Hand-over after the visit to the laboratory integrator

They equip soil-mechanics laboratories and want a geotechnical beam centrifuge, so that a small soil model carries the stresses of a full-size dam or foundation. Each machine goes to a different university. They expect three a year.

**Rating.** 100 g-tonnes: 1,000 kg at 100 g or 500 kg at 200 g, soil box included, with the platform 3 m from the axis in flight. The load must stay within 1 degree of square to the soil's surface from standstill to full speed.

**Models.** Dry sand in a box that we supply, filled outside and hoisted in. Clear opening at least 750 x 350 mm, depth 330 mm. Its long walls may bow 0.5 mm at most at 200 g. Customers' rigs bolt to M16 threads on a 100 mm grid. Loads on the platform, boxes or rigs, weigh 300 to 1,000 kg. Nobody is to handle loose balance weights, and rebalancing may take ten minutes.

**Site.** Indoor round chamber, 7.5 m across and 3.0 m high, dusty. The floor is a solid slab without a pit. It takes a 15 t machine and 60 kN of rotating horizontal force. Supply is 400 V three-phase. Data and low voltage come from the ceiling.

**Services to the model.** Sixteen sensor channels, and water or air at 10 bar. Customers also want space near the axis for their own 19-inch instruments.

**Safety.** Controlled stop to EN 60204-1, from full speed within 90 s. Loss of the mains or of one drive must still end in a controlled stop. The rotor must be locked while people load it.

**Our side.** We are a heavy-machinery builder with turning, milling, grinding, gear cutting, plate cutting, sheet metal, welding and assembly. Regular suppliers do castings, forgings, heat treatment, mouldings, electronics and drives.

---

**What 200 g does to an arm**

I set the g level at a radius of 2.7 m, about a quarter of the way down a full box. 100 g there needs 182 rpm and 200 g needs 257 rpm (26.9 rad/s). The fast case governs. The basket weighs about 0.72 t without its box, so with 500 kg on it the pull is 1,220 kg x 724 /s² x 2.7 m = 2.4 MN. At rest the same parts carry only their weight.

A force that large should run straight. One central beam with a yoke across its end would see 2.4 MN x 880 mm / 4 = 530 kN m of bending in the yoke, at the radius where mass costs most. I use two parallel tubes 880 mm apart, each with a hinge on its own centre line, so each takes 1.2 MN in plain tension. They pass through the hub, and the counterweight pulls on their other ends. Of that force, the hub and the bearings then see only the unbalance.

The basket hangs freely and swings out by itself. A driven tilt would have to follow the speed and could fail. Friction of about 0.05 on the hinge's 90 mm ball radius, against a lever of some 700 mm, holds the basket off by 0.4 degrees at speed.

The basket's farthest corner is 1,326 mm from the hinge. I put the hinge 1,390 mm above the floor, which leaves 64 mm.

**Tubes, hinges and basket**

Each tube is 330 mm outside and 280 mm inside, in 42CrMo4. With the fork, front tie and tube added, the joint at the hub carries about 1.8 MN. Twelve 20 mm pin holes in a row leave 17,900 mm², or 100 MPa. Our lathe takes 650 mm, so the threaded end is a solid core with two threaded sleeves of 540 mm over it. Two rows of twelve hardened pins join tube to core, and tube to fork.

The hinge pin is 140 mm thick. Bending is 600 kN x 65 mm over 269,000 mm³, or 145 MPa. The spherical bearing sees 1.2 MN / (180 x 70) = 95 MPa, which suits a PTFE-lined, sealed type that needs no grease. The hangers are cut from 60 mm tempered plate. The eye's two flanks give 11,400 mm² and 105 MPa nominal. I estimate about 420 MPa at the edge of the eye, so each hanger is crack-tested.

The platform is milled from one 7075-T6 block: a 28 mm deck on ribs, with M16 threads on the 100 mm grid. Two through pins carry it, so no bolt hangs in tension under the model. I estimate about 300 MPa of bending in these pins, still to be tested.

In still air a flat-sided basket of about 1 m² at 73 m/s would need roughly 9,400 N m (drag coefficient 1.1). Rounded aluminium fairings should bring that to about 3,400 N m (0.4). Without them the drive below could fall short of 257 rpm.

**Balancing without loose weights**

Three steel slabs slide on the tubes, 3.5 t with their nuts and gears. Their travel of 600 mm shifts the balance by 3,500 x 0.6 / 2.8 = 750 kg of model, from 225 to 975 kg at a radius of 2.8 m. A lighter weight would need more travel than the arm has.

In flight the slabs pull with up to 2.3 MN. A hydraulic cylinder would have to hold that all day. A 330 x 20 thread has a lead angle of 1.1 degrees and locks itself. Two bronze nuts take the pull at about 30 MPa, and a wheel between them keeps them in step. The sleeves pass the load to the end tie, whose 16 screws M20 per core see 1.4 MN / (16 x 245 mm²) = 360 MPa, so they are of class 12.9.

The slide moves only at standstill. It needs 34 kN x 0.12 = 4.1 kN, and the worm gear motor gives 6.5 kN. At 1.6 mm/s the full travel takes just over six minutes.

**Turning it without a pit**

A vertical motor below needs a pit, and one above takes the place of the slip ring. So the motors lie at floor level and drive through bevel gears inside the pedestal. One 150 kW motor would do, but its failure would leave the rotor coasting. I use two of 75 kW, facing each other on one crown wheel at 6 : 1. They give 2 x 477 x 6 x 0.98 = 5,600 N m, and 8,400 N m at peak.

The crown wheel has its own bearings. Ten pins in elastic sleeves pass the torque to the spindle, at about 15 MPa in the sleeves at peak, so the spindle's bending stays out of the mesh. The spindle runs in two taper roller bearings, 260 and 240 mm in bore and about 430 mm apart. At 50 kN of unbalance the upper one carries 50 x 817 / 433 = 94 kN. The worst of the eight pedestal anchors M30 sees 20 kN.

The rotor's inertia is about 18,500 kg m². Braking into resistors takes 18,500 x 26.9 / 8,400 = 59 s with both drives and two minutes with one. If the mains fail, the rotor's own energy keeps the drives alive. A sprung plunger locks the spindle for loading.

**How three a year are made**

No die pays at this volume. Pedestal, hub, gear housing, forks and fairings are sand cast, because they are hollow and need metal only where loads run. Slabs, ties and hangers are cut from plate, and most round parts come from bar and tube. Pedestal and hub are too large for our mill, so the foundry rough-machines them and we grind the seats. Motors, bearings, couplings, slip ring, fluid union, oil unit and sensors are bought.

**Lines to a turning model**

The slip ring has four 24 V power rings and sixteen signal rings, and is rated for 300 rpm. A 24-channel logger sits by the axis in an open welded frame with 460 mm openings. One of sixteen channels would leave the model only fourteen, as the two arm load gauges take two. Its case is 150 mm high, and the frame's lower rails leave 263 mm.

The holes of 19-inch instruments are 465 mm apart and would fall on the posts' corners. So strips of 45 x 15 mm flat bar with M6 threads are welded along both edges to the outer faces of the end posts, 452 mm apart, and the screws end inside the bar. At 257 rpm, 20 kg of instruments at one end, 355 mm from the axis, pull outward with 20 x 724 x 0.355 = 5.1 kN. Four M6 screws then see 5,100 / (4 x 20.1) = 64 MPa, and each post bends with 2,570 N x 442 mm / 4 over 6,900 mm³, or 41 MPa. If the other end is empty, the 5.1 kN is also unbalance, at right angles to the arm.
 Water or air rises through the hollow spindle. Flight adds about 25 bar to water, so the hoses are for 100 bar. Cable and hose loop 84 mm past the hinge, which gives slack for the whole swing.

**Building and reaching it**

Spindle and gearbox go into the pedestal first, and the pedestal is then anchored. Motors, hub and the pinned arm follow, then sleeves, slabs, nuts and end tie, then basket, frame and slip ring. Grease nipples are on the outside. The gearbox comes out only with the pedestal lifted; the buyer must still accept that for a closed, low base.

**Against the brief**

- 3 m radius: met, 2,000 + 1,000 mm.
- Rating: static strength met by calculation but for the fairings' bosses, 420 MPa at most against a yield of 650. Fatigue is still to be worked out. Holding 257 rpm rests on the drag estimate, to be tested in steps. Drag puts 3,400 x 26.9 = 91 kW of heat into the chamber, so its cooling must be agreed.
- Square within 1 degree: 0.4 expected at speed, to be tested. Missed near standstill: the lining's friction can reach 0.15 under light load, or 1.1 degrees, and full torque adds 5,600 / 18,500 x 2.0 / 9.81, or 3.5 degrees sideways, and more with a light model. It needs a slicker lining and a start below 900 N m. Rigs must be centred: 10 mm off costs up to 0.8 degrees.
- Box: met, 858 x 388 mm clear and 370 mm deep. It is hoisted in by four eyes, with the slings between the forks. Wall bow is estimated at 0.4 mm, to be tested.
- M16 grid: met, 9 x 7 threads.
- Balance from 300 to 1,000 kg: met up to 975 kg. The last 25 kg leaves about 26 kN; 25 x 2.8 / 3,500 = 0.02 m more travel is still needed. Drives trip at 50 kN, under the floor's 60.
- Rebalancing: met, just over six minutes of ten.
- Chamber: met. The basket sweeps a radius of up to about 3.35 m while it swings out, and the rotor's top is at 2.43 m, against 3.75 and 3.0 m.
- Mass: 13.5 t estimated, 14.5 t loaded, against 15; to be weighed.
- Category 1 stop within 90 s: 59 s calculated with both drives, to be tested. One drive alone takes two minutes, still controlled. The stop after a mains failure is to be tested too.
- Sixteen channels: met at the logger only. The logger has 24 and the two arm load gauges take two, which leaves 24 - 2 = 22 for the model. The model's sensor leads to the basket aren't drawn yet and must be added.
- Space for 19-inch instruments: met. Each end of the frame takes nine height units and up to 20 kg, with 515 - 195 = 320 mm from the strips' faces to the slip ring's flange. The instruments feel about 26 g there, and each customer has to check that theirs, and their front panels, stand it.
- 10 bar: met, hoses for 100 bar against 10 + 25.
- Loading lock: met. At 100 MPa its 12 mm pin holds 113 x 100 x 0.205 = 2,300 N m, or 930 N on the basket's end.
- Dust: hinges, gearbox and spindle are sealed. The slide's open threads need wipers, which aren't in the model yet.
- 400 V and ceiling feed: met by the motors and the slip ring.

Weak spots I accept: straight milled bevel teeth will be louder than ground spiral ones. A 7075 block this thick is weaker in its core, so each needs a test piece. There is no friction brake; if the crown wheel fails the rotor coasts, so the buyer has yet to be asked about adding one.

One weak spot I don't accept: small voids may remain in the fairings' side bosses, which hold the pins and screws that keep a fairing on at 200 g. Every fairing is X-rayed there, and some castings will be scrapped. The void limit still has to be worked out from the load. The model that follows doesn't have it, and it holds up the release.

design.py (build123d, millimetres) builds the pieces and their assembly, and ends with product, the parts list, where each made piece names the folder of its shop programs. Its other words: bodies: what moves as one, the first standing still; joins: how the copies of a body hold; joints: a tree, each at 0 in the pose drawn; holds_by: the pair that keeps a setting, or hand, or load; stops: copies that meet at the end of a range; couples: gears, screws, belts and cables; cables: drawn only; order: each copy with the way it comes from, and how far; show: about six seconds of the product at work; stands: false if it is held, hung or bolted down; mounted: what a wall, door or bench holds; in_place: wound, tied or threaded where it sits; carries: the load of its use; yearly: how many are made in a year; spec: the ratings, loads, sizes and flows of such a product; drives: what moves each axis; tools: tool points with their payload; tolerances: datums, sizes and fits that matter, by piece. Part 1 of 5:

FILE: design.py
"""Geotechnical beam centrifuge, 100 g-tonnes, 3 m to the platform in flight."""
import math
from collections import namedtuple
from functools import cache

from build123d import *


# ---------------------------------------------------------------- main sizes
ARM_Z = 1390  # arm centre line above the floor
HINGE_X = 2000
TUBE_Y = 440  # half the spacing of the tubes
BASE_TURN = -6  # the motors' line against the arm
DRIVE_Z = 300  # motor and pinion axis
SIDES = (-1, 1)
UP, DOWN = (0, 0, 1), (0, 0, -1)
ON_BASE = (Align.CENTER, Align.CENTER, Align.MIN)
UNDER_BASE = (Align.CENTER, Align.CENTER, Align.MAX)
PLATE_CHAMFER = 1  # round both faces of the thick plates, so that paint holds and hands are safe
EDGE_BREAK = 0.3  # on the other cut edges that a hand meets, and along the arm's thread; made but not drawn

# pedestal; like the hub it is too large for the mill, and comes rough machined from the foundry with stock for the wheel only
FOOT_R, FOOT_H = 930, 45
SKIRT_FOOT_R, SKIRT_TOP_R, BAND_R, BAND_Z = 780, 612, 585, (392, 515)
CONE_TOP_R, PEDESTAL_H, SHOULDER_R = 287, 1075, 70
PEDESTAL_WALL = 38  # measured across
COLUMN_R, DECK_R, DECK_Z, DECK_T, REGISTER_Z = 216, 350, 450, 45, 462  # bearing tube and gearbox flange inside
WEB_T = 30  # four webs from the bearing tube to the cone
ANCHOR_R, ANCHOR_PAD_Z = 850, 55
ANCHOR_ANGLES = [90 * k + 45 + 17 * s for k in range(4) for s in SIDES]
RIB_OFFSET, RIB_TOP_Z = 75, 305
MOTOR_X, MOTOR_SPIGOT_D, MOTOR_BOLT = 640, 350, 198  # flange face, spigot and half the bolt square
MOTOR_BOSS_W, MOTOR_BOSS_TOP, MOTOR_BOSS_WALL, NOTCH_W = 500, 555, 50, 480
PORT_Y, PORT_Z, PORT_D, PORT_BOSS_W, PORT_BOSS_TOP = 670, 420, 240, 450, 595
WINDOW_W, WINDOW_TOP, WINDOW_Y = 470, 260, 845
BREATHER_Y, BREATHER_Z = -610, 600
GREASE_R, GREASE_ANGLE, SHELF_D, SHELF_Z = 222, 50, 260, (915, 935)  # grease goes in above the upper main bearing, and a shelf keeps it there
LANCE_ANGLE, LANCE_Z, LANCE_D, LANCE_L = -80, 625, 16, 335  # a tube takes grease through the cone to the lower main bearing
NUT_PORT_Y, NUT_PORT_Z, NUT_PORT_SEAT_D, NUT_PORT_SEAT_T = -245, 518, 34, 3  # behind the front cover a plug lets spent grease out, and a bar in to hold the spindle's nut
RETAINER_D, RETAINER_FLANGE_D, RETAINER_FLANGE_T, RETAINER_H, RETAINER_BOLT_D = 380, 416, 8, 26, 402  # keeps that grease out of the oil
UNBALANCE_Z, UNBALANCE_ANGLES = 700, (60, 120)  # all unbalance bends the cone, by 8 microstrain for 50 kN
OIL_UNIT_ANGLE, OIL_UNIT_SCREWS = 135, [(r, y) for r in (825, 885) for y in (-125, 125)]  # pump, filter and cooler stand on the foot at the back
COVER_W, COVER_H, COVER_T, COVER_DISC_D, COVER_DISC_T = 335, 295, 14, 280, 6
COVER_SCREWS = [(sx * 138, sy * 118) for sx in SIDES for sy in SIDES]
BED_X, BED_Y, BED_T = 1090, 490, 50
FOOT_SHIM_W, FOOT_SHIM_T = 75, 3  # the flange places the motor; the pack under each foot is made up to the gap that is left
MOTOR_FOOT_X, MOTOR_FOOT_Y, MOTOR_FOOT_T = 1020, 330, 30
MOTOR_R, COWL_R, COWL_DROP, COWL_X, MOTOR_END_X = 245, 256, 275, 1100, 1335
TERMINAL_X, TERMINAL_W, TERMINAL_TOP = 960, 270, 690

# taper roller bearings: bore, outside, width, width of the cup, width of the cone
Taper = namedtuple("Taper", "bore outside width cup cone")
UPPER_MAIN, LOWER_MAIN = Taper(260, 400, 87, 65, 87), Taper(240, 360, 76, 57, 76)  # 32052, 32048
GEAR_BEARING, PINION_BEARING = Taper(120, 180, 38, 29, 38), Taper(60, 110, 29.75, 24, 28)  # 32024, 32212
M6 = 0.03  # a turning shaft's seat over the bore of its bearing or hub
P7 = 0.08  # a cup's seat under its outside: unbalance turns with the rotor and would walk a loose cup round
UPPER_MAIN_Z, LOWER_MAIN_Z = 963, 611  # backs of the cups
GEAR_CUP_Z, PINION_CUP_X = (223, 300), (290, 355)

# spindle but for its head
SPINDLE_Z, SPINDLE_TOP, SPINDLE_BORE = 495, 1125, 100
HEAD_D, HEAD_Z, LABYRINTH_D, HUB_SPIGOT_D, HUB_BOLT_D = 410, 1085, 384, 200, 320
LOCK_Z, LOCK_Y, LOCK_T, LOCK_HOLE_D, PICKUP_X = 1103, 206, 33, 14, 28
DRIVE_PIN_D, DRIVE_PIN_L, DRIVE_PIN_SEAT, DRIVE_PIN_CIRCLE, DRIVE_PINS = 25, 70, 38, 170, 10
DRIVE_SLEEVE_D, DRIVE_SLEEVE_L = 35, 30  # elastic sleeves share the torque among the pins, with 15 MPa at its peak

# bevel gearing
BEVEL_MODULE, CROWN_TEETH, PINION_TEETH, BEVEL_SHIFT, BEVEL_BACKLASH = 7, 72, 12, 0.4, 0.3
BEVEL_RATIO = CROWN_TEETH / PINION_TEETH
CONE_LENGTH = BEVEL_MODULE * math.hypot(CROWN_TEETH, PINION_TEETH) / 2
PINION_CONE = math.atan(1 / BEVEL_RATIO)
TOOTH_R = (188, 253)  # the teeth run between these distances from the main axis
CROWN_Z, CROWN_WEB_Z, CROWN_BACK_Z, CROWN_BORE, CROWN_BOLT_D = 325, 355, 385, 150, 200
GEAR_SHAFT_Z, GEAR_THREAD_Z, GEAR_SHAFT_BORE, GEAR_TAIL_D, GEAR_HEAD_D = (130, 490), 163, 80, 110, 250
CROWN_SHIM_T = 1  # chosen from 0.3 to 2; each 0.1 more gives 0.07 more backlash
TUB_R, TUB_WALL, TUB_Z, TUB_FLANGE_R, TUB_FLANGE_T, TUB_BOLT_D = 292, 20, 190, 345, 30, 640
TUB_SPIGOT_D, WELL_R, WELL_Z = 580, 120, (152, 329)
CARTRIDGE_D, CARTRIDGE_X, CARTRIDGE_SEAT_L, CARTRIDGE_FLANGE_D, CARTRIDGE_FLANGE_T, CARTRIDGE_BOLT_D = 140, 385, 98, 190, 15, 165
SHIM_T, CARRIER_T, SEAL_D, SEAL_OD, SEAL_W = 1, 16, 55, 72, 8
Seal = namedtuple("Seal", "d outside width")
PINION_SEAL, TAIL_SEAL, HEAD_SEAL = Seal(SEAL_D, SEAL_OD, SEAL_W), Seal(GEAR_TAIL_D, 130, 12), Seal(GEAR_HEAD_D, 280, 15)
COUPLING_X, COUPLING_HUB, COUPLING_GAP, COUPLING_D = 420, 75, 40, 135
PINION_END_D, PINION_END_X, MOTOR_SHAFT_D = 50, 486, 65
PINION_KEY, MOTOR_KEY, SMALL_KEY = (14, 9, 56, 5.5), (18, 11, 70, 7), (6, 6, 45, 3.5)  # DIN 6885: width, height, length, depth in the shaft
CAP_T, CAP_SPIGOT_D, CAP_SPIGOT_H, FEED_ANGLE, FEED_R = 41, 186, 10, 150, 80  # cooled oil comes in through the cap, rises through both bearings and runs over the well's rim
UNION_D, UNION_SPIGOT_H, UNION_BOLT_D, UNION_FLANGE_T = 120, 8, 150, 12

# hub, about the arm's centre
HUB_X, HUB_Y, HUB_FLAT, HUB_CORNER_Y, HUB_TOP, HUB_BOTTOM = 405, 690, 72, 590, 270, -265
HUB_WINDOW_X, HUB_WINDOW_Z, HUB_WINDOW_Y = 235, (-185, 240), 255
HUB_ROOM, HUB_FLOOR, HUB_HATCH_D, HUB_WALL = (726, 456), -211, 400, 27

# arm
TUBE_D, TUBE_BORE = 330, 280  # the bore
# Tube and core are longer than the lathe, so they have the sizes of honed cylinder tube and peeled bar
RING_R, RING_T, RING_LUG, RING_LUG_T, RING_BOLT_Z, RING_GAP, RING_BOLT_D = 215, 60, 250, 72, 227, 2, 380
THREAD_X, SLEEVE_L, TUBE_END_X, CORE_END_X = -HUB_X - RING_T, 540, 1520, -200
PITCH, THREAD_ROOT_D, THREAD_TIP, FLANK = 20, 312, 7.6, 15  # trapezoidal, 330 x 20
ARM_END_X = THREAD_X - 2 * SLEEVE_L
CORE_PIN_X, FORK_PIN_X, TUBE_PIN_D, TUBE_PIN_R, SLEEVE_PIN_R = (-345, -305), (1455, 1487), 20, 163, 148
FRONT_TIE_T, FRONT_TIE_R, FRONT_TIE_WAIST = 80, 232, 110
END_TIE_T, END_TIE_R, END_BOLT_D = 60, 200, 240
FORK_SPIGOT, FORK_COLLAR_D, FORK_COLLAR_T, FORK_TIP, FORK_CHAMFER = 110, 350, 30, 145, 25
FORK_BORE, FORK_SLOT, FORK_SLOT_X, FORK_FLAT, FORK_FLAT_X = 180, 90.2, -205, 130, (-380, -240)
HINGE_PIN_D, HINGE_BEARING_D, HINGE_BEARING_W, HINGE_RING_W, HINGE_BALL_D = 140, 210, 90, 70, 180  # GE140
PIN_COVER = (190, 165, 12)
PIN_COVER_SCREWS = [(sx * 75, sy * 62) for sx in SIDES for sy in SIDES]
PIN_LOCK_D = 110  # three screws on this circle hold the pin to the outer cover

# counterweight
WEIGHT_X, SLAB_T, SPACER_T = -1025, 150, 10
SLAB_Y, SLAB_Z, SLAB_CHAMFER, SPACER_INSET = 840, 360, 55, 6
MIDDLE_T = SLAB_T - 0.6  # ground on both faces, as it sets the end play of the nuts
ROOM = MIDDLE_T + 2 * SPACER_T  # the gear room between the outer and the inner slab
ROOM_X = WEIGHT_X - ROOM / 2
BUFFER_D, BUFFER_T, BUFFER_STUD = 40, 5, 23
WEIGHT_TRAVEL = (ARM_END_X + BUFFER_T - (ROOM_X - SLAB_T), -HUB_X - RING_T - BUFFER_T - (ROOM_X + ROOM + SLAB_T))
BUSH_D, BUSH_L, BUSH_FLANGE_D, BUSH_FLANGE_T = 360, 90, 388, 24
BEDDING_D, BEDDING_CHAMFER = 366, 0.5  # each pair of bushes stands on mandrels in its flame-cut holes, and resin is poured round it
SLAB_GREASE_Z, GREASE_WAY = 55, 140  # a nipple in each side of each slab; its way is drilled in two steps
NUT_L, NUT_BORE, NUT_ROOT_D, NUT_CHAMFER = 120, 314, 332, 11  # both mouths are countersunk past the thread's root, so that it starts blunt
NUT_X = WEIGHT_X - NUT_L / 2
SPUR_MODULE, NUT_TEETH, WHEEL_TEETH, DRIVE_TEETH, SPUR_BACKLASH, SPUR_W = 5, 80, 96, 20, 0.3, 60
WHEEL_BORE, AXLE_D, DRIVE_SHAFT_D = 90, 60, 20
DRIVE_ANGLE = 53 * 360 / NUT_TEETH  # the pinion's place round the near nut
DRIVE_REACH = SPUR_MODULE * (NUT_TEETH + DRIVE_TEETH) / 2
DRIVE_AT = (-TUBE_Y + DRIVE_REACH * math.cos(math.radians(DRIVE_ANGLE)), DRIVE_REACH * math.sin(math.radians(DRIVE_ANGLE)))
WORM_BOX_T, WORM_SCREWS = 70, [(sx * 35, y) for sx in SIDES for y in (0, -84)]
WORM_DOWELS, WORM_DOWEL_D, WORM_DOWEL_L = [(0, 37), (0, -84)], 8, 24  # they centre the gear motor on its shaft and take its reversing torque
DRIVE_SHAFT_X = (ROOM_X - SLAB_T - 60, ROOM_X + ROOM + 25)
DRIVE_KEY_X = (ROOM_X - SLAB_T - 33, NUT_X + 20)
TIE_BOLTS = [(sy * y, sz * z) for y, z in ((80, 305), (220, 305), (660, 305), (730, 250)) for sy in SIDES for sz in SIDES]
SLAB_WASHER_T = 4  # hardened washers, 300 HV, keep the bolts' heads from sinking into the outer slab
SLAB_DOWELS, SLAB_LEAD = [(-760, 130), (760, 130)], (0, -305)  # dowels and the way for the motor's lead
CONDUIT_AT, CONDUIT_D, CONDUIT_WALL, CONDUIT_L, CONDUIT_THREAD = (90, -130), 20, 2, 750, 20  # the lead crosses the slide in a tube that runs into the hub, where its slack lies
RANGE_SENSOR_AT = (-90, -130)  # measures from the hub to the inner slab

# basket, from the hinge
HANGER_T, EYE_R, NECK_W, LUG_X, LUG_DROP, LUG_R = 60, 200, 240, 250, 1100, 90
HANGER_WINDOW = [(80, -470, 55), (195, -950, 50), (115, -1030, 60), (115, -1110, 30)]  # one side of it
DROP, PLATFORM_X, PLATFORM_Y, PLATFORM_DECK, PLATFORM_EDGE = 1000, 500, TUBE_Y - HANGER_T // 2, 28, 200
PLATFORM_BELLY, BELLY_FLAT = 228, 150
PLATFORM_RIBS, PLATFORM_RIB_T, GRID = (-490, -350, -150, 150, 350, 490), 20, 100
INNER_RIB_EXTRA = 5  # the two inner ribs carry most of the deck, and are thicker towards the middle pocket
PLATFORM_BEAM_T, PLATFORM_LUG_T, POCKET_R = 30, 90, 42  # the side beams are three times as thick at the pins
LUG_PIN_D, LUG_PIN_WALL, KEEPER_D, KEEPER_LIP, KEEPER_BOLT_D = 100, 20, 270, 8, 240
FAIRING_TOP, FAIRING_HALF, FAIRING_FLARE, FAIRING_TAPER = -220, 367, 0.135, 0.22
FAIRING_R, FAIRING_CENTRE, FAIRING_EDGE_R, FAIRING_WALL, FAIRING_GAP = 755, (-520, -260), 28, 8, 13
BULKHEAD_T, BULKHEAD_DROP = 10, 985
BULKHEAD_SCREWS, BULKHEAD_DOWELS = [[(s * x, y) for x, y in pair for s in SIDES] for pair in (((120, -430), (232, -900)), ((95, -350), (212, -820)))]
FAIRING_TOP_SCREWS, FAIRING_PADS = [(x, -254) for x in (-90, -30, 30, 90)], [(s * 130, -1150) for s in SIDES]  # in flight the nose pulls on the first and leans on the second
BOX_X, BOX_Y, BOX_H, BOX_T, BOX_BASE, BOX_RIM_T, BOX_RIM_LIP = 465, 260, 370, 20, (960, 660), 10, 6
BOX_SIDE_T, BOX_END_T = 60, 30  # full of sand at 200 g the walls bow 0.4 at most

# rack and rotary stack
RACK_Z, RACK_X, RACK_Y, RACK_PLATE_T, RACK_H = ARM_Z + HUB_TOP, 280, 500, 20, 745
POST, RAIL, RACK_WALL, FRAME_Y, RAIL_Z = 50, 40, 2.5, (-475, -225, 225, 475), (283, 725)
STRIP_X, STRIP_W, STRIP_T, STRIP_L = 226, 45, 15, 400  # strips for 19-inch instruments, up to 20 kg at each end of the frame; the first is the inner edge's distance from the middle
STRIP_HOLE_X, HEIGHT_UNIT, HEIGHT_UNITS = 232.55, 44.45, 9
DECK = RACK_Z + RACK_PLATE_T
STAND_D, STAND_WALL, STAND_H, STAND_PLATE_D, STAND_PLATE_T = 300, 25, 283, 390, 15
SLIP_Z, SLIP_D, SLIP_H, SLIP_BOLT_D = DECK + STAND_H + STAND_PLATE_T, 340, 422, 366
STAND_SEAT_D, PILOT_H = 254, 5  # the stand plate has a pilot in the stand and one in the slip ring
MAST_D, MAST_BORE, MAST_Z, MAST_L = 260, 240, SLIP_Z + SLIP_H + 20, 260  # the column goes on to the ceiling
MAST_WALL = (MAST_D - MAST_BORE) / 2
STATOR_FLOAT, TORQUE_BUSH_D, TORQUE_BUSH_L, TORQUE_BUSH_Z = 6, 40, 22, 35  # the slip ring's stator floats in the column, and one rubber bush keeps it from turning
CASE, CASE_WALL, CASE_FLOOR, CASE_EAR, LID_T, BOARD_Z = (80, 130, 36), 4, 4, 18, 3, 10  # amplifier
BOARD, BOARD_T, LAMP_AT, BOARD_TERMINAL_Y = (60, 96), 1.6, (-13, 15), 42.5
BOARD_SCREWS = [(sx * 25, sy * 43) for sx in SIDES for sy in SIDES]
LID_SCREWS = [(sx * 34, sy * 59) for sx in SIDES for sy in SIDES]
CASE_AT, LOGGER_AT, SUPPLY_AT = (-234, 0), (55, -355), (55, 355)
UNIT, UNIT_SCREWS = (290, 170, 100), [(sx * 130, sy * 95) for sx in SIDES for sy in SIDES]
LOGGER_H = 150  # taller than the supply, but well under the frame's lower rails

# ---------------------------------------------------------------- shapes and holes that many pieces share
COARSE = {3: 0.5, 4: 0.7, 5: 0.8, 6: 1, 8: 1.25, 10: 1.5, 12: 1.75, 16: 2, 20: 2.5, 24: 3, 30: 3.5}
TAP_DRILL = {8: 6.8, 12: 10.2}
Bore = namedtuple("Bore", "at along d depth tap tap_depth pitch ream sink", defaults=(0, 0, 0, 0, 0))


def polar(r, degrees):
    return r * math.cos(math.radians(degrees)), r * math.sin(math.radians(degrees))


def circle_of(d, count, start=0):
    return [polar(d / 2, start + 360 * k / count) for k in range(count)]


def level(points, z):
    return [(x, y, z) for x, y in points]


def inward(r, degrees, z):
    """Place and direction of a radial hole."""
    return [(*polar(r, degrees), z)], (*polar(-1, degrees), 0)


def drilled(places, along, d, depth, sink=0):
    return [Bore(at, along, d, depth, sink=sink) for at in places]


def reamed(places, along, d, depth, tight=False):
    """A tight hole is reamed 0.03 under, so that its dowel is pressed in."""
    return [Bore(at, along, d - 0.25, depth + 1, ream=d - 0.03 if tight else d) for at in places]


def tapped(places, along, size, length, pitch=None, depth=None):
    """Drilled three pitches past the thread, or on to depth as a passage. A hole that goes through is given a length beyond the far face."""
    core = size - pitch if pitch else TAP_DRILL.get(size, size - COARSE[size])
    pitch = pitch or COARSE[size]
    return [Bore(at, along, core, depth or length + math.ceil(3 * pitch), size, length, pitch) for at in places]


def seat(hole):
    """Where a screw's head bears at the mouth of this hole."""
    return Plane(origin=hole.at, z_dir=-Vector(hole.along)).location


def seats(frames, holes, lift=0):
    return [frame * seat(hole) * Pos(0, 0, lift) for frame in frames for hole in holes]


def outline(corners, plane=Plane.XY):
    """A sketch through corners (u, v) or (u, v, radius)."""
    with BuildSketch(plane) as sketch:
        Polygon(*[c[:2] for c in corners], align=None)
        for u, v, *radius in corners:
            if radius:
                fillet(sketch.vertices().sort_by_distance((u, v, 0))[0], radius[0])
    return sketch.sketch


def contour(*corners):
    """The half section of a turned piece, from corners (diameter, z) or (diameter, z, chamfer), as points (radius, z)."""
    points, result = [Vector(c[0] / 2, c[1]) for c in corners], []
    for k, corner in enumerate(corners):
        here = points[k]
        cut = [here + (points[(k + step) % len(points)] - here).normalized() * corner[2] for step in (-1, 1)] if len(corner) > 2 else [here]
        result += [(round(p.X, 3), round(p.Y, 3)) for p in cut]
    return result


def half(points):
    return outline(points, Plane.XZ)


@cache
def hole_shape(d, depth, tap, tap_depth, pitch, ream, sink):
    r, wide = d / 2, (ream or tap or d) / 2
    mouth = [(sink / 2, 0), (wide, wide - sink / 2)] if sink else [(wide, 0)]
    step = [(wide, -(tap_depth or depth - 0.5)), (r, -(tap_depth or depth - 0.5))] if wide > r else []
    return Solid.revolve(half([(0, 0), *mouth, *step, (r, -depth), (0, -depth - 0.6 * r)]).face(), 360, Axis.Z)


def drill(*groups):
    add([seat(hole) * hole_shape(*hole[2:]) for group in groups for hole in group], mode=Mode.SUBTRACT)


def round_bar(d, z0, z1, mode=Mode.ADD, at=(0, 0)):
    with Locations((*at, z0)):
        Cylinder(d / 2, z1 - z0, align=ON_BASE, mode=mode)


def block(x, y, z, mode=Mode.ADD):
    with Locations((min(x), min(y), min(z))):
        Box(abs(x[1] - x[0]), abs(y[1] - y[0]), abs(z[1] - z[0]), align=(Align.MIN,) * 3, mode=mode)


def chamfer_plate(plate):
    levels = plate.edges().group_by(Axis.Z)
    chamfer(levels[0] + levels[-1], PLATE_CHAMFER)


def span(half_width):
    return -half_width, half_width


def keyway(key, d, z, mode=Mode.SUBTRACT):
    """A closed keyway on the +x side of a shaft along z."""
    with BuildSketch(Plane.YZ.offset(d / 2 - key[3])) as slot:
        with Locations((0, z)):
            SlotOverall(key[2], key[0], rotation=90)
    extrude(slot.sketch, amount=key[1], mode=mode)


def key_place(key, d, z):
    return Plane(origin=(d / 2 - key[3], 0, z), x_dir=UP, z_dir=(1, 0, 0)).location


def hub_keyway_reach(key, d):
    return d / 2 - key[3] + key[1] + 0.3


def involute(angle):
    return math.tan(angle) - angle


PRESSURE = math.radians(20)


def spur_sketch(teeth):
    """Hobbed involute teeth with the root curve that the hob leaves; a gap lies on +x."""
    m, pitch_r = SPUR_MODULE, SPUR_MODULE * teeth / 2
    tip_round, half_gap = 0.2 * m, math.pi * m / 4 + SPUR_BACKLASH / 2
    sunk = 1.25 * m - tip_round
    aside = half_gap - sunk * math.tan(PRESSURE) - tip_round / math.cos(PRESSURE)
    flank = []
    for lean in (0, 25, 45, 60, 70):
        g = math.radians(lean)
        x, y = sunk * math.tan(g) + tip_round * math.sin(g), pitch_r - sunk - tip_round * math.cos(g)
        flank.append((math.hypot(x, y), math.atan2(x, y) + (aside - sunk * math.tan(g)) / pitch_r))
    start = flank[-1][0]
    for k in range(1, 6):
        r = start + (pitch_r + m - start) * k / 5
        flank.append((r, half_gap / pitch_r - involute(PRESSURE) + involute(math.acos(pitch_r * math.cos(PRESSURE) / r))))
    step = 360 / teeth
    with BuildSketch() as gear:
        with BuildLine():
            for k in range(teeth):
                rise = [polar(r, k * step + math.degrees(a)) for r, a in flank]
                fall = [polar(r, (k + 1) * step - math.degrees(a)) for r, a in flank[::-1]]
                Spline(*rise)
                ThreePointArc(rise[-1], polar(pitch_r + m, (k + 0.5) * step), fall[0])
                Spline(*fall)
                Line(fall[-1], polar(flank[0][0], (k + 1) * step + math.degrees(flank[0][1])))
        make_face()
    return gear.sketch


def bevel_flank(cone, shift):
    """Half a tooth gap on the back cone, from the middle of its root up: the root line, the root's arc and the flank, as (across, height over the pitch cone)."""
    m, pitch_r, root_round = BEVEL_MODULE, CONE_LENGTH * math.tan(cone), 2.85
    base_r, root = pitch_r * math.cos(PRESSURE), -(1.3 - shift) * m
    half_gap = m * (math.pi / 4 - shift * math.tan(PRESSURE)) + BEVEL_BACKLASH / 4

    def point(r):
        a = half_gap / pitch_r - involute(PRESSURE) + involute(math.acos(min(base_r / r, 1)))
        return Vector(r * math.sin(a), r * math.cos(a) - pitch_r)

    def round_centre(r):
        way = (point(r + 0.001) - point(r)).normalized()
        return point(r) + Vector(-way.Y, way.X) * root_round

    r = pitch_r + root
    while round_centre(r).Y < root + root_round:
        r += 0.002
    centre, top = round_centre(r), pitch_r + (1.4 + shift) * m
    foot = centre - Vector(0, root_round)
    middle = centre + ((foot + point(r)) / 2 - centre).normalized() * root_round
    return [Vector(0, foot.Y), foot], [foot, middle, point(r)], [point(r + (top - r) * (k / 8) ** 1.3) for k in range(9)]


def bevel_plane(cone):
    """The back cone's tangent plane at the gap on +x, of a gear whose apex is the origin and whose axis is +z."""
    ray = Vector(math.sin(cone), 0, math.cos(cone))
    return Plane(origin=ray * CONE_LENGTH, x_dir=(0, -1, 0), z_dir=ray)


def bevel_gap_edges(cone, shift):
    root, arc, flank = bevel_flank(cone, shift)
    plane = bevel_plane(cone)
    sides = [[[plane.from_local_coords((s * p.X, p.Y, 0)) for p in run] for run in (arc, flank)] for s in SIDES]
    (left_arc, left), (right_arc, right) = sides
    return [Edge.make_spline(left[::-1]), Edge.make_three_point_arc(*left_arc[::-1]), Edge.make_line(left_arc[0], right_arc[0]),
            Edge.make_three_point_arc(*right_arc), Edge.make_spline(right), Edge.make_line(right[-1], left[-1])]


def bevel_gaps(teeth, cone, shift):
    section = Wire(bevel_gap_edges(cone, shift))
    gap = Solid.make_loft([scale(section, f, about=(0, 0, 0), mode=Mode.PRIVATE).wire() for f in (0.71, 1.04)], ruled=True)
    return [gap.rotate(Axis.Z, 360 * k / teeth) for k in range(teeth)]


def tip_cone(cone, shift):
    return cone + math.atan((1 + shift) * BEVEL_MODULE / CONE_LENGTH)


def thread_groove(root_d, open_d, first, turns):
    """The groove of the arm's thread, one turn at a time; it crosses +x at z = first."""
    flare = THREAD_TIP / 2 + abs(open_d - root_d) / 2 * math.tan(math.radians(FLANK))
    section = half([(root_d / 2, -THREAD_TIP / 2), (open_d / 2, -flare), (open_d / 2, flare), (root_d / 2, THREAD_TIP / 2)])
    turn = Solid.sweep(section.face(), Edge.make_helix(PITCH, PITCH, (root_d + open_d) / 4), is_frenet=True)
    return [Pos(0, 0, first + k * PITCH) * turn for k in range(turns)]


# ---------------------------------------------------------------- pedestal and drive
TUB_DOWEL = polar(TUB_BOLT_D / 2, 90)


def cone_radius(z):
    return BAND_R - 3 + (CONE_TOP_R - BAND_R + 3) * (z - BAND_Z[1]) / (PEDESTAL_H - BAND_Z[1])


PEDESTAL_HOLES = {
    "anchor": drilled(level([polar(ANCHOR_R, a) for a in ANCHOR_ANGLES], ANCHOR_PAD_Z), DOWN, 35, ANCHOR_PAD_Z + 2),
    "gearbox": tapped(level(circle_of(TUB_BOLT_D, 8, 22.5), DECK_Z), UP, 16, 26),
    "motor": [h for s in SIDES for h in tapped([(s * MOTOR_X, y, DRIVE_Z + z) for y in span(MOTOR_BOLT) for z in span(MOTOR_BOLT)], (-s, 0, 0), 20, 32)],
    "cover": [h for s in SIDES for h in tapped([(x, s * PORT_Y, PORT_Z + z) for x, z in COVER_SCREWS], (0, -s, 0), 16, 28)],
    "breather": tapped([(0, BREATHER_Y, BREATHER_Z)], DOWN, 24, 52, pitch=1.5),
    "lock": tapped([(x, LOCK_Y + LOCK_T / 2, PEDESTAL_H) for x in span(62)], DOWN, 10, 20),
    "grease": tapped([(*polar(GREASE_R, GREASE_ANGLE), PEDESTAL_H)], DOWN, 10, 28, pitch=1),
    "vibration": tapped([(*polar(230, 130), PEDESTAL_H)], DOWN, 8, 14),
    "dowel": reamed(level([TUB_DOWEL], DECK_Z), UP, 16, 21, tight=True),
    "lance way": drilled(*inward(cone_radius(LANCE_Z) + 6, LANCE_ANGLE, LANCE_Z), LANCE_D + 1, 60),
    "lance": tapped(*inward(COLUMN_R, LANCE_ANGLE, LANCE_Z), 12, 18, pitch=1.5, depth=56),
    "nut port": tapped([(0, NUT_PORT_Y, NUT_PORT_Z)], (0, 1, 0), 20, 18, pitch=1.5, depth=62),
    "retainer": tapped(level(circle_of(RETAINER_BOLT_D, 6), REGISTER_Z), UP, 6, 15),
    "oil unit": tapped([tuple(Vector(*at, FOOT_H).rotate(Axis.Z, OIL_UNIT_ANGLE)) for at in OIL_UNIT_SCREWS], DOWN, 10, 21),
}


def motor_boss():
    w = MOTOR_BOSS_W / 2
    return outline([(-w - 12, 20), (w + 12, 20), (w, MOTOR_BOSS_TOP, 100), (-w, MOTOR_BOSS_TOP, 100)], Plane.YZ)


def port_boss():
    w = PORT_BOSS_W / 2
    return outline([(-w - 8, 150), (w + 8, 150), (w, PORT_BOSS_TOP, 130), (-w, PORT_BOSS_TOP, 130)], Plane.XZ)


def pedestal_skin(stock=0):
    """The outside of the casting, with stock on the faces that are ground."""
    with BuildPart() as skin:
        revolve(half([(0, -stock), (FOOT_R, -stock), (FOOT_R - 3, FOOT_H, 12), (SKIRT_FOOT_R, FOOT_H, 25), (SKIRT_TOP_R, BAND_Z[0] - 7, 25), (BAND_R, BAND_Z[0], 8),
                      (BAND_R - 3, BAND_Z[1], 40), (CONE_TOP_R - stock / 2, PEDESTAL_H + stock, SHOULDER_R), (0, PEDESTAL_H + stock)]), Axis.Z)
        extrude(motor_boss(), amount=MOTOR_X, both=True)
        if stock:
            w = NOTCH_W / 2 - 1
            extrude(outline([(-w, 20), (w, 20), (w, MOTOR_BOSS_TOP - 2, 100), (-w, MOTOR_BOSS_TOP - 2, 100)], Plane.YZ), amount=MOTOR_X + stock, both=True)
        extrude(port_boss(), amount=PORT_Y + stock, both=True)
        with Locations((0, BREATHER_Y, PORT_BOSS_TOP - 5)):
            Cone(40, 38, BREATHER_Z + stock - PORT_BOSS_TOP + 5, align=ON_BASE)
        # a pair of ribs and a pad at each anchor
        with BuildPart(mode=Mode.PRIVATE) as rib:
            for z, reach, thick in ((FOOT_H - 10, FOOT_R - 18, 30), (RIB_TOP_Z, 642, 18)):
                with BuildSketch(Plane.XY.offset(z)):
                    with Locations(((reach + 580) / 2, 0)):
                        SlotOverall(reach - 580, thick)
            loft(ruled=True)
        add([Rot(0, 0, a) * Pos(0, s * RIB_OFFSET, 0) * rib.part for a in ANCHOR_ANGLES for s in SIDES])
        with Locations(*level([polar(ANCHOR_R, a) for a in ANCHOR_ANGLES], FOOT_H - 5)):
            Cone(42, 40, ANCHOR_PAD_Z + stock - FOOT_H + 5, align=ON_BASE)
    return skin.part


def pedestal_room(stock=0):
    """What the cores keep free: the inside, the windows, the motors' notches and the seats."""
    wall = PEDESTAL_WALL
    with BuildPart() as room:
        revolve(half([(0, -20), (SKIRT_FOOT_R - wall, -20), (SKIRT_FOOT_R - wall, FOOT_H, 20), (BAND_R - wall, BAND_Z[0] + 30, 60), (BAND_R - wall, BAND_Z[1] - 10, 60),
                      (CONE_TOP_R - 13, PEDESTAL_H - 42, 15), (COLUMN_R + 18, PEDESTAL_H - 42, 15), (COLUMN_R + 18, 975, 40), (COLUMN_R, 920, 60), (COLUMN_R, DECK_Z + DECK_T, 25), (DECK_R, DECK_Z + DECK_T, 10), (DECK_R, DECK_Z - stock), (0, DECK_Z - stock)]), Axis.Z)
        web = outline([(200, DECK_Z + 10), (620, DECK_Z + 10), (440, 900), (200, 900)], Plane.XZ)
        for k in range(4):
            extrude(web.rotate(Axis.Z, 45 + 90 * k), amount=WEB_T / 2, both=True, mode=Mode.SUBTRACT)
        block(span(25), (NUT_PORT_Y + NUT_PORT_SEAT_T, -200), (DECK_Z + DECK_T - 5, NUT_PORT_Z + 25), Mode.SUBTRACT)
        with Locations(Plane(origin=(0, NUT_PORT_Y - stock, NUT_PORT_Z), z_dir=(0, 1, 0))):  # a raised, ground seat for the plug's seal
            Cylinder(NUT_PORT_SEAT_D / 2, 2 * NUT_PORT_SEAT_T, align=ON_BASE, mode=Mode.SUBTRACT)
        inner_x, w = MOTOR_X - MOTOR_BOSS_WALL, MOTOR_BOSS_W / 2 - 35
        for s in SIDES:
            block((s * inner_x, s * FOOT_R), span(MOTOR_BOSS_W / 2 + 25), (-30, 600), Mode.SUBTRACT)
            extrude(outline([(-w, -20), (w, -20), (w, MOTOR_BOSS_TOP - 38, 70), (-w, MOTOR_BOSS_TOP - 38, 70)], Plane.YZ.offset(s * 440)), amount=s * (inner_x - 440))
            with Locations(Plane.YZ.offset(s * (MOTOR_X - 20))):
                with Locations((0, DRIVE_Z)):
                    Cylinder(MOTOR_SPIGOT_D / 2 - stock, 100)
            block((s * (MOTOR_X + stock), s * (FOOT_R - 100)), span(NOTCH_W / 2), (FOOT_H + 1, 400))
            w_port = PORT_BOSS_W / 2 - 35
            extrude(outline([(-w_port, WINDOW_TOP + 35, 30), (w_port, WINDOW_TOP + 35, 30), (w_port, PORT_BOSS_TOP - 38, 95), (-w_port, PORT_BOSS_TOP - 38, 95)], Plane.XZ.offset(s * 440)), amount=s * (PORT_Y - 45 - 440))
            with Locations(Plane.XZ.offset(s * (PORT_Y - 20))):
                with Locations((0, PORT_Z)):
                    Cylinder(PORT_D / 2, 100)
            w_window = WINDOW_W / 2
            extrude(outline([(-w_window, -20), (w_window, -20), (w_window, WINDOW_TOP, 25), (-w_window, WINDOW_TOP, 25)], Plane.XZ.offset(s * 500)), amount=s * (WINDOW_Y - 500))
        upper, lower, register, retainer = (d / 2 - stock for d in (UPPER_MAIN.outside - P7, LOWER_MAIN.outside - P7, TUB_SPIGOT_D, RETAINER_D))
        revolve(half([(0, DECK_Z - 20), (register, DECK_Z - 20), (register, REGISTER_Z - stock), (retainer, REGISTER_Z - stock), (retainer, REGISTER_Z + RETAINER_H + 3), (188, REGISTER_Z + RETAINER_H + 5),
                      (188, 530), (lower, 540), (lower, LOWER_MAIN_Z - stock), (165, LOWER_MAIN_Z - stock), (178, SHELF_Z[0], 12), (SHELF_D / 2, SHELF_Z[0]), (SHELF_D / 2, SHELF_Z[1]), (179, SHELF_Z[1], 12),
                      (180, UPPER_MAIN_Z + stock), (upper, UPPER_MAIN_Z + stock), (upper, PEDESTAL_H - 2), (upper + 5, PEDESTAL_H + 8), (0, PEDESTAL_H + 8)]), Axis.Z)
        with BuildSketch(Plane.XY.offset(PEDESTAL_H - 38)):  # the grease's way into the bore
            with Locations(polar(GREASE_R - 18, GREASE_ANGLE)):
                SlotOverall(56, 24, rotation=GREASE_ANGLE)
        extrude(amount=15)
    return room.part


@cache
def make_pedestal():
    with BuildPart() as pedestal:
        add(pedestal_skin())
        add(pedestal_room(), mode=Mode.SUBTRACT)
        drill(*PEDESTAL_HOLES.values())
    return pedestal.part


COVER_HOLES = drilled(level(COVER_SCREWS, COVER_T), DOWN, 17.5, COVER_T + 1)


@cache
def make_boss_cover():
    with BuildPart() as cover:
        with BuildSketch():
            RectangleRounded(COVER_W, COVER_H, 30)
        extrude(amount=COVER_T)
        round_bar(COVER_DISC_D, COVER_T, COVER_T + COVER_DISC_T)
        drill(COVER_HOLES)
    return cover.part


BED_HOLES = {"anchor": drilled([(960, y, BED_T) for y in span(435)], DOWN, 35, BED_T + 1),
             "motor": tapped([(MOTOR_FOOT_X, y, BED_T) for y in span(MOTOR_FOOT_Y)], DOWN, 20, BED_T + 6)}


@cache
def make_motor_bed():
    with BuildPart() as bed:
        with BuildSketch():
            add(outline([(820, -BED_Y, 15), (BED_X, -BED_Y, 15), (BED_X, BED_Y, 15), (820, BED_Y, 15)]))
            Circle(FOOT_R + 5, mode=Mode.SUBTRACT)
        extrude(amount=BED_T)
        drill(*BED_HOLES.values())
    return bed.part


LOWER_NUT_Z = LOWER_MAIN_Z - LOWER_MAIN.width
UPPER_SHOULDER_Z = UPPER_MAIN_Z + UPPER_MAIN.width
SPINDLE = contour((SPINDLE_BORE, SPINDLE_Z, 2), (LOWER_MAIN.bore, SPINDLE_Z, 3), (LOWER_MAIN.bore, LOWER_NUT_Z - 2), (LOWER_MAIN.bore + M6, LOWER_NUT_Z), (LOWER_MAIN.bore + M6, LOWER_MAIN_Z + 10), (250, LOWER_MAIN_Z + 30), (250, UPPER_MAIN_Z - 25),
                  (UPPER_MAIN.bore + M6, UPPER_MAIN_Z - 5), (UPPER_MAIN.bore + M6, UPPER_SHOULDER_Z, 1.2), (300, UPPER_SHOULDER_Z, 1), (300, UPPER_SHOULDER_Z + 8), (LABYRINTH_D, UPPER_SHOULDER_Z + 8, 1),
                  (LABYRINTH_D, HEAD_Z), (HEAD_D, HEAD_Z, 1), (HEAD_D, SPINDLE_TOP, 1), (HUB_SPIGOT_D - 0.05, SPINDLE_TOP), (HUB_SPIGOT_D - 0.05, SPINDLE_TOP + 10, 1), (SPINDLE_BORE, SPINDLE_TOP + 10, 2))
SPINDLE_RELIEF = (233, LOWER_NUT_Z - 4, 6)  # diameter, from, width
SPINDLE_HOLES = {"hub": tapped(level(circle_of(HUB_BOLT_D, 16, 11.25), SPINDLE_TOP), DOWN, 24, 42),
                 "drive": drilled(level(circle_of(DRIVE_PIN_CIRCLE, DRIVE_PINS), SPINDLE_Z), UP, DRIVE_SLEEVE_D, DRIVE_SLEEVE_L + 1),
                 "lock": [h for k in range(4) for h in drilled(*inward(HEAD_D / 2, 90 * k + BASE_TURN, LOCK_Z), LOCK_HOLE_D, 15)]}


def relief(groove, outside):
    d, z, width = groove
    revolve(half([(d / 2, z), (outside / 2 + 1, z), (outside / 2 + 1, z + width), (d / 2, z + width)]), Axis.Z, mode=Mode.SUBTRACT)


@cache
def make_spindle():
    with BuildPart() as spindle:
        revolve(half(SPINDLE), Axis.Z)
        relief(SPINDLE_RELIEF, LOWER_MAIN.bore)
        drill(*SPINDLE_HOLES.values())
    return spindle.part


LABYRINTH = contour((LABYRINTH_D + 2, -20, 1), (UPPER_MAIN.outside, -20, 1), (UPPER_MAIN.outside, 0), (HEAD_D, 0), (HEAD_D, 8, 1), (LABYRINTH_D + 2, 8, 1))


@cache
def make_labyrinth_ring():
    with BuildPart() as ring:
        revolve(half(LABYRINTH), Axis.Z)
    return ring.part


HEAD_SEAL_Z = RETAINER_H - HEAD_SEAL.width - 4
RETAINER = contour((HEAD_SEAL.d + 6, -RETAINER_FLANGE_T, 1), (RETAINER_FLANGE_D, -RETAINER_FLANGE_T, 1), (RETAINER_FLANGE_D, 0), (RETAINER_D - 0.15, 0), (RETAINER_D - 0.15, RETAINER_H, 1),
                   (HEAD_SEAL.outside, RETAINER_H, 1), (HEAD_SEAL.outside, HEAD_SEAL_Z), (HEAD_SEAL.d + 6, HEAD_SEAL_Z))
RETAINER_HOLES = drilled(level(circle_of(RETAINER_BOLT_D, 6), -RETAINER_FLANGE_T), UP, 6.6, RETAINER_FLANGE_T + 1)


@cache
def make_grease_retainer():
    with BuildPart() as retainer:
        revolve(half(RETAINER), Axis.Z)
        drill(RETAINER_HOLES)
    return retainer.part


# The lock block lies behind the neck
LOCK_BLOCK = [(-76, 0), (76, 0), (76, 20), (44, 20, 7), (44, 45, 3), (-44, 45, 3), (-44, 20, 7), (-76, 20)]
LOCK_HOLES = {"screw": drilled([(h.at[0], 20, LOCK_T / 2) for h in PEDESTAL_HOLES["lock"]], (0, -1, 0), 11, 21),
              "plunger": tapped([(0, LOCK_Z - PEDESTAL_H, 0)], UP, 20, LOCK_T + 4, pitch=1.5),
              "pickup": tapped([(PICKUP_X, LOCK_Z - PEDESTAL_H, 0)], UP, 12, LOCK_T + 3, pitch=1)}


@cache
def make_lock_block():
    with BuildPart() as lock:
        extrude(outline(LOCK_BLOCK), amount=LOCK_T)
        drill(*LOCK_HOLES.values())
    return lock.part


# The gearbox stands inside the pedestal
TUB_FLANGE_Z, TUB_PAD_Z, FILL_Y, FILL_Z = DECK_Z - TUB_FLANGE_T, TUB_Z - 6, -TUB_R - 8, 385
TUB_BOSS_R, TUB_PAD_R = CARTRIDGE_FLANGE_D / 2 + 2, 24
TUB_PADS = [polar(200, a) for a in (270, 90, 120)]  # drain, sensor and suction
CAP_SCREWS = circle_of(210, 6)
TUB_HOLES = {"flange": drilled(level(circle_of(TUB_BOLT_D, 8, 22.5), TUB_FLANGE_Z), UP, 17.5, TUB_FLANGE_T + 1),
             "cartridge": [h for s in SIDES for h in tapped([(s * CARTRIDGE_X, y, DRIVE_Z + z) for y, z in circle_of(CARTRIDGE_BOLT_D, 6)], (-s, 0, 0), 10, 22)],
             "cap": tapped(level(CAP_SCREWS, WELL_Z[0]), UP, 8, 16),
             "oil": tapped(level(TUB_PADS[:2], TUB_PAD_Z), UP, 20, TUB_WALL + 11, pitch=1.5),
             "suction": tapped(level(TUB_PADS[2:], TUB_PAD_Z), UP, 24, TUB_WALL + 11, pitch=1.5),
             "dowel": reamed(level([TUB_DOWEL], TUB_FLANGE_Z), UP, 16, TUB_FLANGE_T + 2),
             "fill": tapped([(0, FILL_Y, FILL_Z)], (0, 1, 0), 16, 34, pitch=1.5)}


def gear_housing_skin(stock=0):
    with BuildPart() as skin:
        spigot = TUB_SPIGOT_D / 2 - 0.04 + stock
        revolve(half([(0, WELL_Z[0] - stock), (WELL_R, WELL_Z[0] - stock), (WELL_R + 2, TUB_Z, 10), (TUB_R - 5, TUB_Z, 25), (TUB_R, TUB_FLANGE_Z, 8), (TUB_FLANGE_R, TUB_FLANGE_Z), (TUB_FLANGE_R - 1, DECK_Z + stock),
                      (spigot, DECK_Z + stock), (spigot, DECK_Z + 8 - stock), (spigot - stock - 2, DECK_Z + 10), (0, DECK_Z + 10)]), Axis.Z)
        with Locations(Location((0, 0, DRIVE_Z), (0, 90, 0))):
            Cylinder(TUB_BOSS_R, 2 * (CARTRIDGE_X + stock))
        with Locations(*level(TUB_PADS, TUB_PAD_Z - stock)):
            Cone(TUB_PAD_R, TUB_PAD_R + 2, 12 + stock, align=ON_BASE)
        extrude(outline([(-22, FILL_Z - 22, 15), (22, FILL_Z - 22, 15), (24, TUB_FLANGE_Z + 5), (-24, TUB_FLANGE_Z + 5)], Plane.XZ), amount=-FILL_Y)
    return skin.part


def gear_housing_room(stock=0):
    cup, mouth, inner = (GEAR_BEARING.outside - P7) / 2 - stock, CAP_SPIGOT_D / 2 - stock, TUB_R - TUB_WALL
    with BuildPart() as room:
        revolve(half([(0, WELL_Z[0] - 20), (mouth + stock + 1, WELL_Z[0] - 20), (mouth + stock + 1, WELL_Z[0]), (mouth, WELL_Z[0] + 2 + 2 * stock), (mouth, GEAR_NUT_Z - stock), (cup, GEAR_NUT_Z - stock),
                      (cup, GEAR_CUP_Z[0] - stock), (82, GEAR_CUP_Z[0] - stock), (82, GEAR_CUP_Z[1] + stock), (cup, GEAR_CUP_Z[1] + stock),
                      (cup, WELL_Z[1] - 2 - stock), (cup + stock + 2, WELL_Z[1]), (WELL_R - 8, WELL_Z[1], 5), (WELL_R - 5, TUB_Z + TUB_WALL, 12), (inner - 5, TUB_Z + TUB_WALL, 12), (inner, DECK_Z + 30), (0, DECK_Z + 30)]), Axis.Z)
        for s in SIDES:
            with Locations(Plane.YZ.offset(s * 330)):
                with Locations((0, DRIVE_Z)):
                    Cylinder(CARTRIDGE_D / 2 - stock, 180)
            with Locations(Plane(origin=(s * (CARTRIDGE_X - 5), 0, DRIVE_Z), z_dir=(s, 0, 0))):
                Cone(CARTRIDGE_D / 2, CARTRIDGE_D / 2 + 4, 12, align=ON_BASE)  # lead-in for the O-ring
            with Locations(Plane(origin=(s * (CARTRIDGE_X - CARTRIDGE_SEAT_L), 0, DRIVE_Z), z_dir=(-s, 0, 0))):
                Cylinder(CARTRIDGE_D / 2 + 3, 45, align=ON_BASE)  # cored clear behind the seat
    return room.part


@cache
def make_gear_housing():
    with BuildPart() as housing:
        add(gear_housing_skin())
        add(gear_housing_room(), mode=Mode.SUBTRACT)
        drill(*TUB_HOLES.values())
    return housing.part


GEAR_NUT_Z = GEAR_CUP_Z[0] - GEAR_BEARING.width
GEAR_SHOULDER_Z = GEAR_CUP_Z[1] + GEAR_BEARING.width + CROWN_SHIM_T
GEAR_SHAFT = contour((GEAR_SHAFT_BORE, GEAR_SHAFT_Z[0], 1), (GEAR_TAIL_D, GEAR_SHAFT_Z[0], 2), (GEAR_TAIL_D, GEAR_THREAD_Z), (GEAR_BEARING.bore, GEAR_THREAD_Z, 1.5), (GEAR_BEARING.bore, GEAR_NUT_Z - 1),
                     (GEAR_BEARING.bore + M6, GEAR_NUT_Z + 1), (GEAR_BEARING.bore + M6, GEAR_SHOULDER_Z), (CROWN_BORE - 0.03, GEAR_SHOULDER_Z, 1),
                     (CROWN_BORE - 0.03, CROWN_BACK_Z), (GEAR_HEAD_D, CROWN_BACK_Z, 1), (GEAR_HEAD_D, GEAR_SHAFT_Z[1], 3), (GEAR_SHAFT_BORE, GEAR_SHAFT_Z[1], 2))
GEAR_SHAFT_RELIEF = (116.5, GEAR_NUT_Z - 2, 4.15)
UNION_PIN, UNION_PIN_D = (47, 0), 6
GEAR_SHAFT_HOLES = {"crown": tapped(level(circle_of(CROWN_BOLT_D, 10), CROWN_BACK_Z), UP, 16, 30),
                    "drive": reamed(level(circle_of(DRIVE_PIN_CIRCLE, DRIVE_PINS), GEAR_SHAFT_Z[1]), DOWN, DRIVE_PIN_D, DRIVE_PIN_SEAT, tight=True),
                    "union": reamed(level([UNION_PIN], GEAR_SHAFT_Z[0]), UP, UNION_PIN_D, 13, tight=True)}


@cache
def make_gear_shaft():
    with BuildPart() as shaft:
        revolve(half(GEAR_SHAFT), Axis.Z)
        relief(GEAR_SHAFT_RELIEF, GEAR_BEARING.bore)
        drill(*GEAR_SHAFT_HOLES.values())
    return shaft.part


CROWN_CONE = math.pi / 2 - PINION_CONE
CROWN_TIP = 1 / math.tan(tip_cone(CROWN_CONE, -BEVEL_SHIFT))
CROWN_WEB, CROWN_BACK = CROWN_WEB_Z - DRIVE_Z, CROWN_BACK_Z - DRIVE_Z
CROWN_HOLES = drilled(level(circle_of(CROWN_BOLT_D, 10), CROWN_WEB), UP, 17.5, CROWN_BACK - CROWN_WEB + 1)


@cache
def make_crown_wheel():
    with BuildPart() as crown:
        revolve(half([(CROWN_BORE / 2, CROWN_WEB), (TOOTH_R[0], CROWN_WEB), (TOOTH_R[0], TOOTH_R[0] * CROWN_TIP), (TOOTH_R[1], TOOTH_R[1] * CROWN_TIP), (TOOTH_R[1], CROWN_BACK), (CROWN_BORE / 2, CROWN_BACK)]), Axis.Z)
        add(bevel_gaps(CROWN_TEETH, CROWN_CONE, -BEVEL_SHIFT), mode=Mode.SUBTRACT)
        drill(CROWN_HOLES)
    return crown.part


PINION_TIP = 2 * math.tan(tip_cone(PINION_CONE, BEVEL_SHIFT))
PINION_SHOULDER_X, PINION_NUT_X = PINION_CUP_X[0] - PINION_BEARING.width, PINION_CUP_X[1] + PINION_BEARING.width
PINION_RELIEF = (56.8, PINION_NUT_X - 2, 4.15)
PINION_THREAD_END, PINION_KEY_X = PINION_NUT_X + 13, COUPLING_X + 33

def pinion_contour(stock=0):
    journal, land, end = PINION_BEARING.bore + M6 + 2 * stock, SEAL_D + 2 * stock, PINION_END_D + M6 + 2 * stock
    return contour((0, TOOTH_R[0]), (TOOTH_R[0] * PINION_TIP, TOOTH_R[0]), (TOOTH_R[1] * PINION_TIP, TOOTH_R[1]), (69, TOOTH_R[1]), (69, PINION_SHOULDER_X), (journal, PINION_SHOULDER_X),
                   (journal, PINION_RELIEF[1] + 1), (PINION_BEARING.bore, PINION_RELIEF[1] + 3), (PINION_BEARING.bore, PINION_THREAD_END, 1.5), (land, PINION_THREAD_END), (land, COUPLING_X, 1 + stock),
                   (end, COUPLING_X), (end, PINION_END_X, 1 + stock), (0, PINION_END_X))


@cache
def make_bevel_pinion():
    with BuildPart() as pinion:
        revolve(half(pinion_contour()), Axis.Z)
        add(bevel_gaps(PINION_TEETH, PINION_CONE, BEVEL_SHIFT), mode=Mode.SUBTRACT)
        relief(PINION_RELIEF, PINION_BEARING.bore)
        keyway(PINION_KEY, PINION_END_D, PINION_KEY_X)
    return pinion.part


FLANGE_X = CARTRIDGE_X + SHIM_T
CARRIER_X = FLANGE_X + CARTRIDGE_FLANGE_T
PINION_SEAT_D, CORD = PINION_BEARING.outside - P7, 3
CARTRIDGE_GROOVE, CARRIER_GROOVE = (CARTRIDGE_D - 5, 368, 4.15), (PINION_BEARING.outside - 5, -7, 4.15)  # for O-rings, as the oil stands above the foot of both joints
CARTRIDGE_SCREWS = circle_of(CARTRIDGE_BOLT_D, 6)
CARTRIDGE_NOSE_X, CARTRIDGE_BORE = 263, 96
# Both bearings pump oil away from the middle. Ways in the wall bring the sump's oil there, and take it back from a groove behind the outer one; one lies under the oil however the cartridge is turned
OIL_WAY_R, OIL_WAY_ANGLES, OIL_FEED_D, OIL_FEED_L, OIL_RETURN_D = 61.5, (0, 120, 240), 7, 65, 6
OIL_GROOVE = (2 * OIL_WAY_R, PINION_CUP_X[1] + PINION_BEARING.cup + 2, 6)
OIL_WAYS, OIL_STEP_X = [polar(OIL_WAY_R, a) for a in OIL_WAY_ANGLES], CARTRIDGE_NOSE_X + OIL_FEED_L
CARTRIDGE_HOLES = {"flange": drilled(level(CARTRIDGE_SCREWS, CARRIER_X), DOWN, 11, CARTRIDGE_FLANGE_T + 1),
                   "feed": drilled(level(OIL_WAYS, CARTRIDGE_NOSE_X), UP, OIL_FEED_D, OIL_FEED_L),
                   "return": drilled(level(OIL_WAYS, OIL_STEP_X), UP, OIL_RETURN_D, OIL_GROOVE[1] + OIL_GROOVE[2] / 2 - OIL_STEP_X),
                   "ports": [h for a in OIL_WAY_ANGLES for h in drilled(*inward(CARTRIDGE_D / 2, a, sum(PINION_CUP_X) / 2), OIL_RETURN_D, (CARTRIDGE_D - CARTRIDGE_BORE) / 2 + 1)]}


def cartridge_contour(stock=0):
    cup, body = PINION_SEAT_D - 2 * stock, CARTRIDGE_D - 0.06
    return contour((cup, CARTRIDGE_NOSE_X, 1 + stock), (body, CARTRIDGE_NOSE_X, 2), (body, FLANGE_X), (CARTRIDGE_FLANGE_D, FLANGE_X, 1), (CARTRIDGE_FLANGE_D, CARRIER_X, 1), (cup, CARRIER_X, 1 + stock),
                   (cup, PINION_CUP_X[1] + stock), (CARTRIDGE_BORE, PINION_CUP_X[1] + stock), (CARTRIDGE_BORE, PINION_CUP_X[0] - stock), (cup, PINION_CUP_X[0] - stock))


@cache
def make_pinion_cartridge():
    with BuildPart() as cartridge:
        revolve(half(cartridge_contour()), Axis.Z)
        relief(CARTRIDGE_GROOVE, CARTRIDGE_D)
        round_bar(OIL_GROOVE[0], OIL_GROOVE[1], OIL_GROOVE[1] + OIL_GROOVE[2], Mode.SUBTRACT)
        drill(*CARTRIDGE_HOLES.values())
    return cartridge.part


@cache
def make_mesh_shim():
    with BuildPart() as shim:
        with BuildSketch():
            Circle(CARTRIDGE_FLANGE_D / 2)
            Circle(CARTRIDGE_D / 2 + 0.5, mode=Mode.SUBTRACT)
            with Locations(*CARTRIDGE_SCREWS):
                Circle(5.75, mode=Mode.SUBTRACT)
        extrude(amount=SHIM_T)
    return shim.part


CARRIER = contour((92, -11, 1), (PINION_SEAT_D - 0.06, -11, 1), (PINION_SEAT_D - 0.06, 0), (CARTRIDGE_FLANGE_D, 0, 1), (CARTRIDGE_FLANGE_D, CARRIER_T, 1), (SEAL_D + 3, CARRIER_T),
                  (SEAL_D + 3, CARRIER_T - 3), (SEAL_OD, CARRIER_T - 3), (SEAL_OD, 2, 1), (92, 2))
GUARD_ANGLES = (210, 330)
CARRIER_HOLES = {"flange": drilled(level(CARTRIDGE_SCREWS, CARRIER_T), DOWN, 11, CARRIER_T + 1),
                 "guard": [h for a in GUARD_ANGLES for h in tapped([(*polar(CARTRIDGE_FLANGE_D / 2, a), CARRIER_T / 2)], (*polar(-1, a), 0), 5, 10)]}


@cache
def make_seal_carrier():
    with BuildPart() as carrier:
        revolve(half(CARRIER), Axis.Z)
        relief(CARRIER_GROOVE, PINION_SEAT_D)
        drill(*CARRIER_HOLES.values())
    return carrier.part


# The guard sits on the seal carrier and ends 6 short of the motor
GUARD_D, GUARD_BORE, GUARD_L = 200, 184, MOTOR_X - 11 - CARRIER_X
GUARD = contour((CARTRIDGE_FLANGE_D + 0.3, 0, 1), (GUARD_D, 0, 1), (GUARD_D, GUARD_L, 1), (GUARD_BORE, GUARD_L, 1), (GUARD_BORE, CARRIER_T), (CARTRIDGE_FLANGE_D + 0.3, CARRIER_T))
GUARD_HOLES = [h for a in GUARD_ANGLES for h in drilled([(*polar(GUARD_D / 2, a), CARRIER_T / 2)], (*polar(-1, a), 0), 5.5, 6)]


@cache
def make_coupling_guard():
    with BuildPart() as guard:
        revolve(half(GUARD), Axis.Z)
        drill(GUARD_HOLES)
    return guard.part


UNION_SCREWS = circle_of(UNION_BOLT_D, 4, 45)
CAP_TOP, CAP_GROOVE, FEED_Z = CAP_T + CAP_SPIGOT_H, (CAP_SPIGOT_D - 5, CAP_T + 3, 4.15), 20
TAIL_SEAL_Z, INLET_FLAT = CAP_TOP - TAIL_SEAL.width - 4, WELL_R - 2
BOTTOM_CAP = contour((UNION_D, 0, 1), (2 * WELL_R, 0, 1), (2 * WELL_R, CAP_T, 1), (CAP_SPIGOT_D - 0.1, CAP_T), (CAP_SPIGOT_D - 0.1, CAP_TOP, 1), (TAIL_SEAL.outside, CAP_TOP, 1), (TAIL_SEAL.outside, TAIL_SEAL_Z), (UNION_D, TAIL_SEAL_Z))
CAP_HOLES = {"housing": drilled(level(CAP_SCREWS, 0), UP, 9, CAP_T + 1), "union": tapped(level(UNION_SCREWS, 0), UP, 8, 16),
             "inlet": tapped(*inward(INLET_FLAT, FEED_ANGLE, FEED_Z), 16, 16, pitch=1.5, depth=INLET_FLAT - FEED_R + 4),
             "feed": drilled([(*polar(FEED_R, FEED_ANGLE), CAP_TOP)], DOWN, 9, CAP_TOP - FEED_Z),
             "weep": drilled(*inward(WELL_R, 270, UNION_SPIGOT_H + 5), 8, WELL_R - UNION_D / 2 + 2)}  # what passes the seal or the union runs out here


@cache
def make_bottom_cap():
    with BuildPart() as cap:
        revolve(half(BOTTOM_CAP), Axis.Z)
        relief(CAP_GROOVE, CAP_SPIGOT_D)
        with Locations(Rot(0, 0, FEED_ANGLE)):
            block((INLET_FLAT, WELL_R + 1), span(WELL_R / 2), (0, CAP_T), Mode.SUBTRACT)
        drill(*CAP_HOLES.values())
    return cap.part


# ---------------------------------------------------------------- hub and arm
RACK_SCREWS = [(sx * 250, sy * 350) for sx in SIDES for sy in SIDES]
HOSE_Z, HUB_CLIP_AT = -120, (375, -343)
RACK_DOWELS = [(s * 250, s * 295) for s in SIDES]  # reamed when the slip ring has been clocked true to the spindle
CHEEK_T = HUB_X - HUB_ROOM[0] / 2
TUBES = [(s * TUBE_Y, 0) for s in SIDES]
RING_SCREWS = circle_of(RING_BOLT_D, 4, -45)
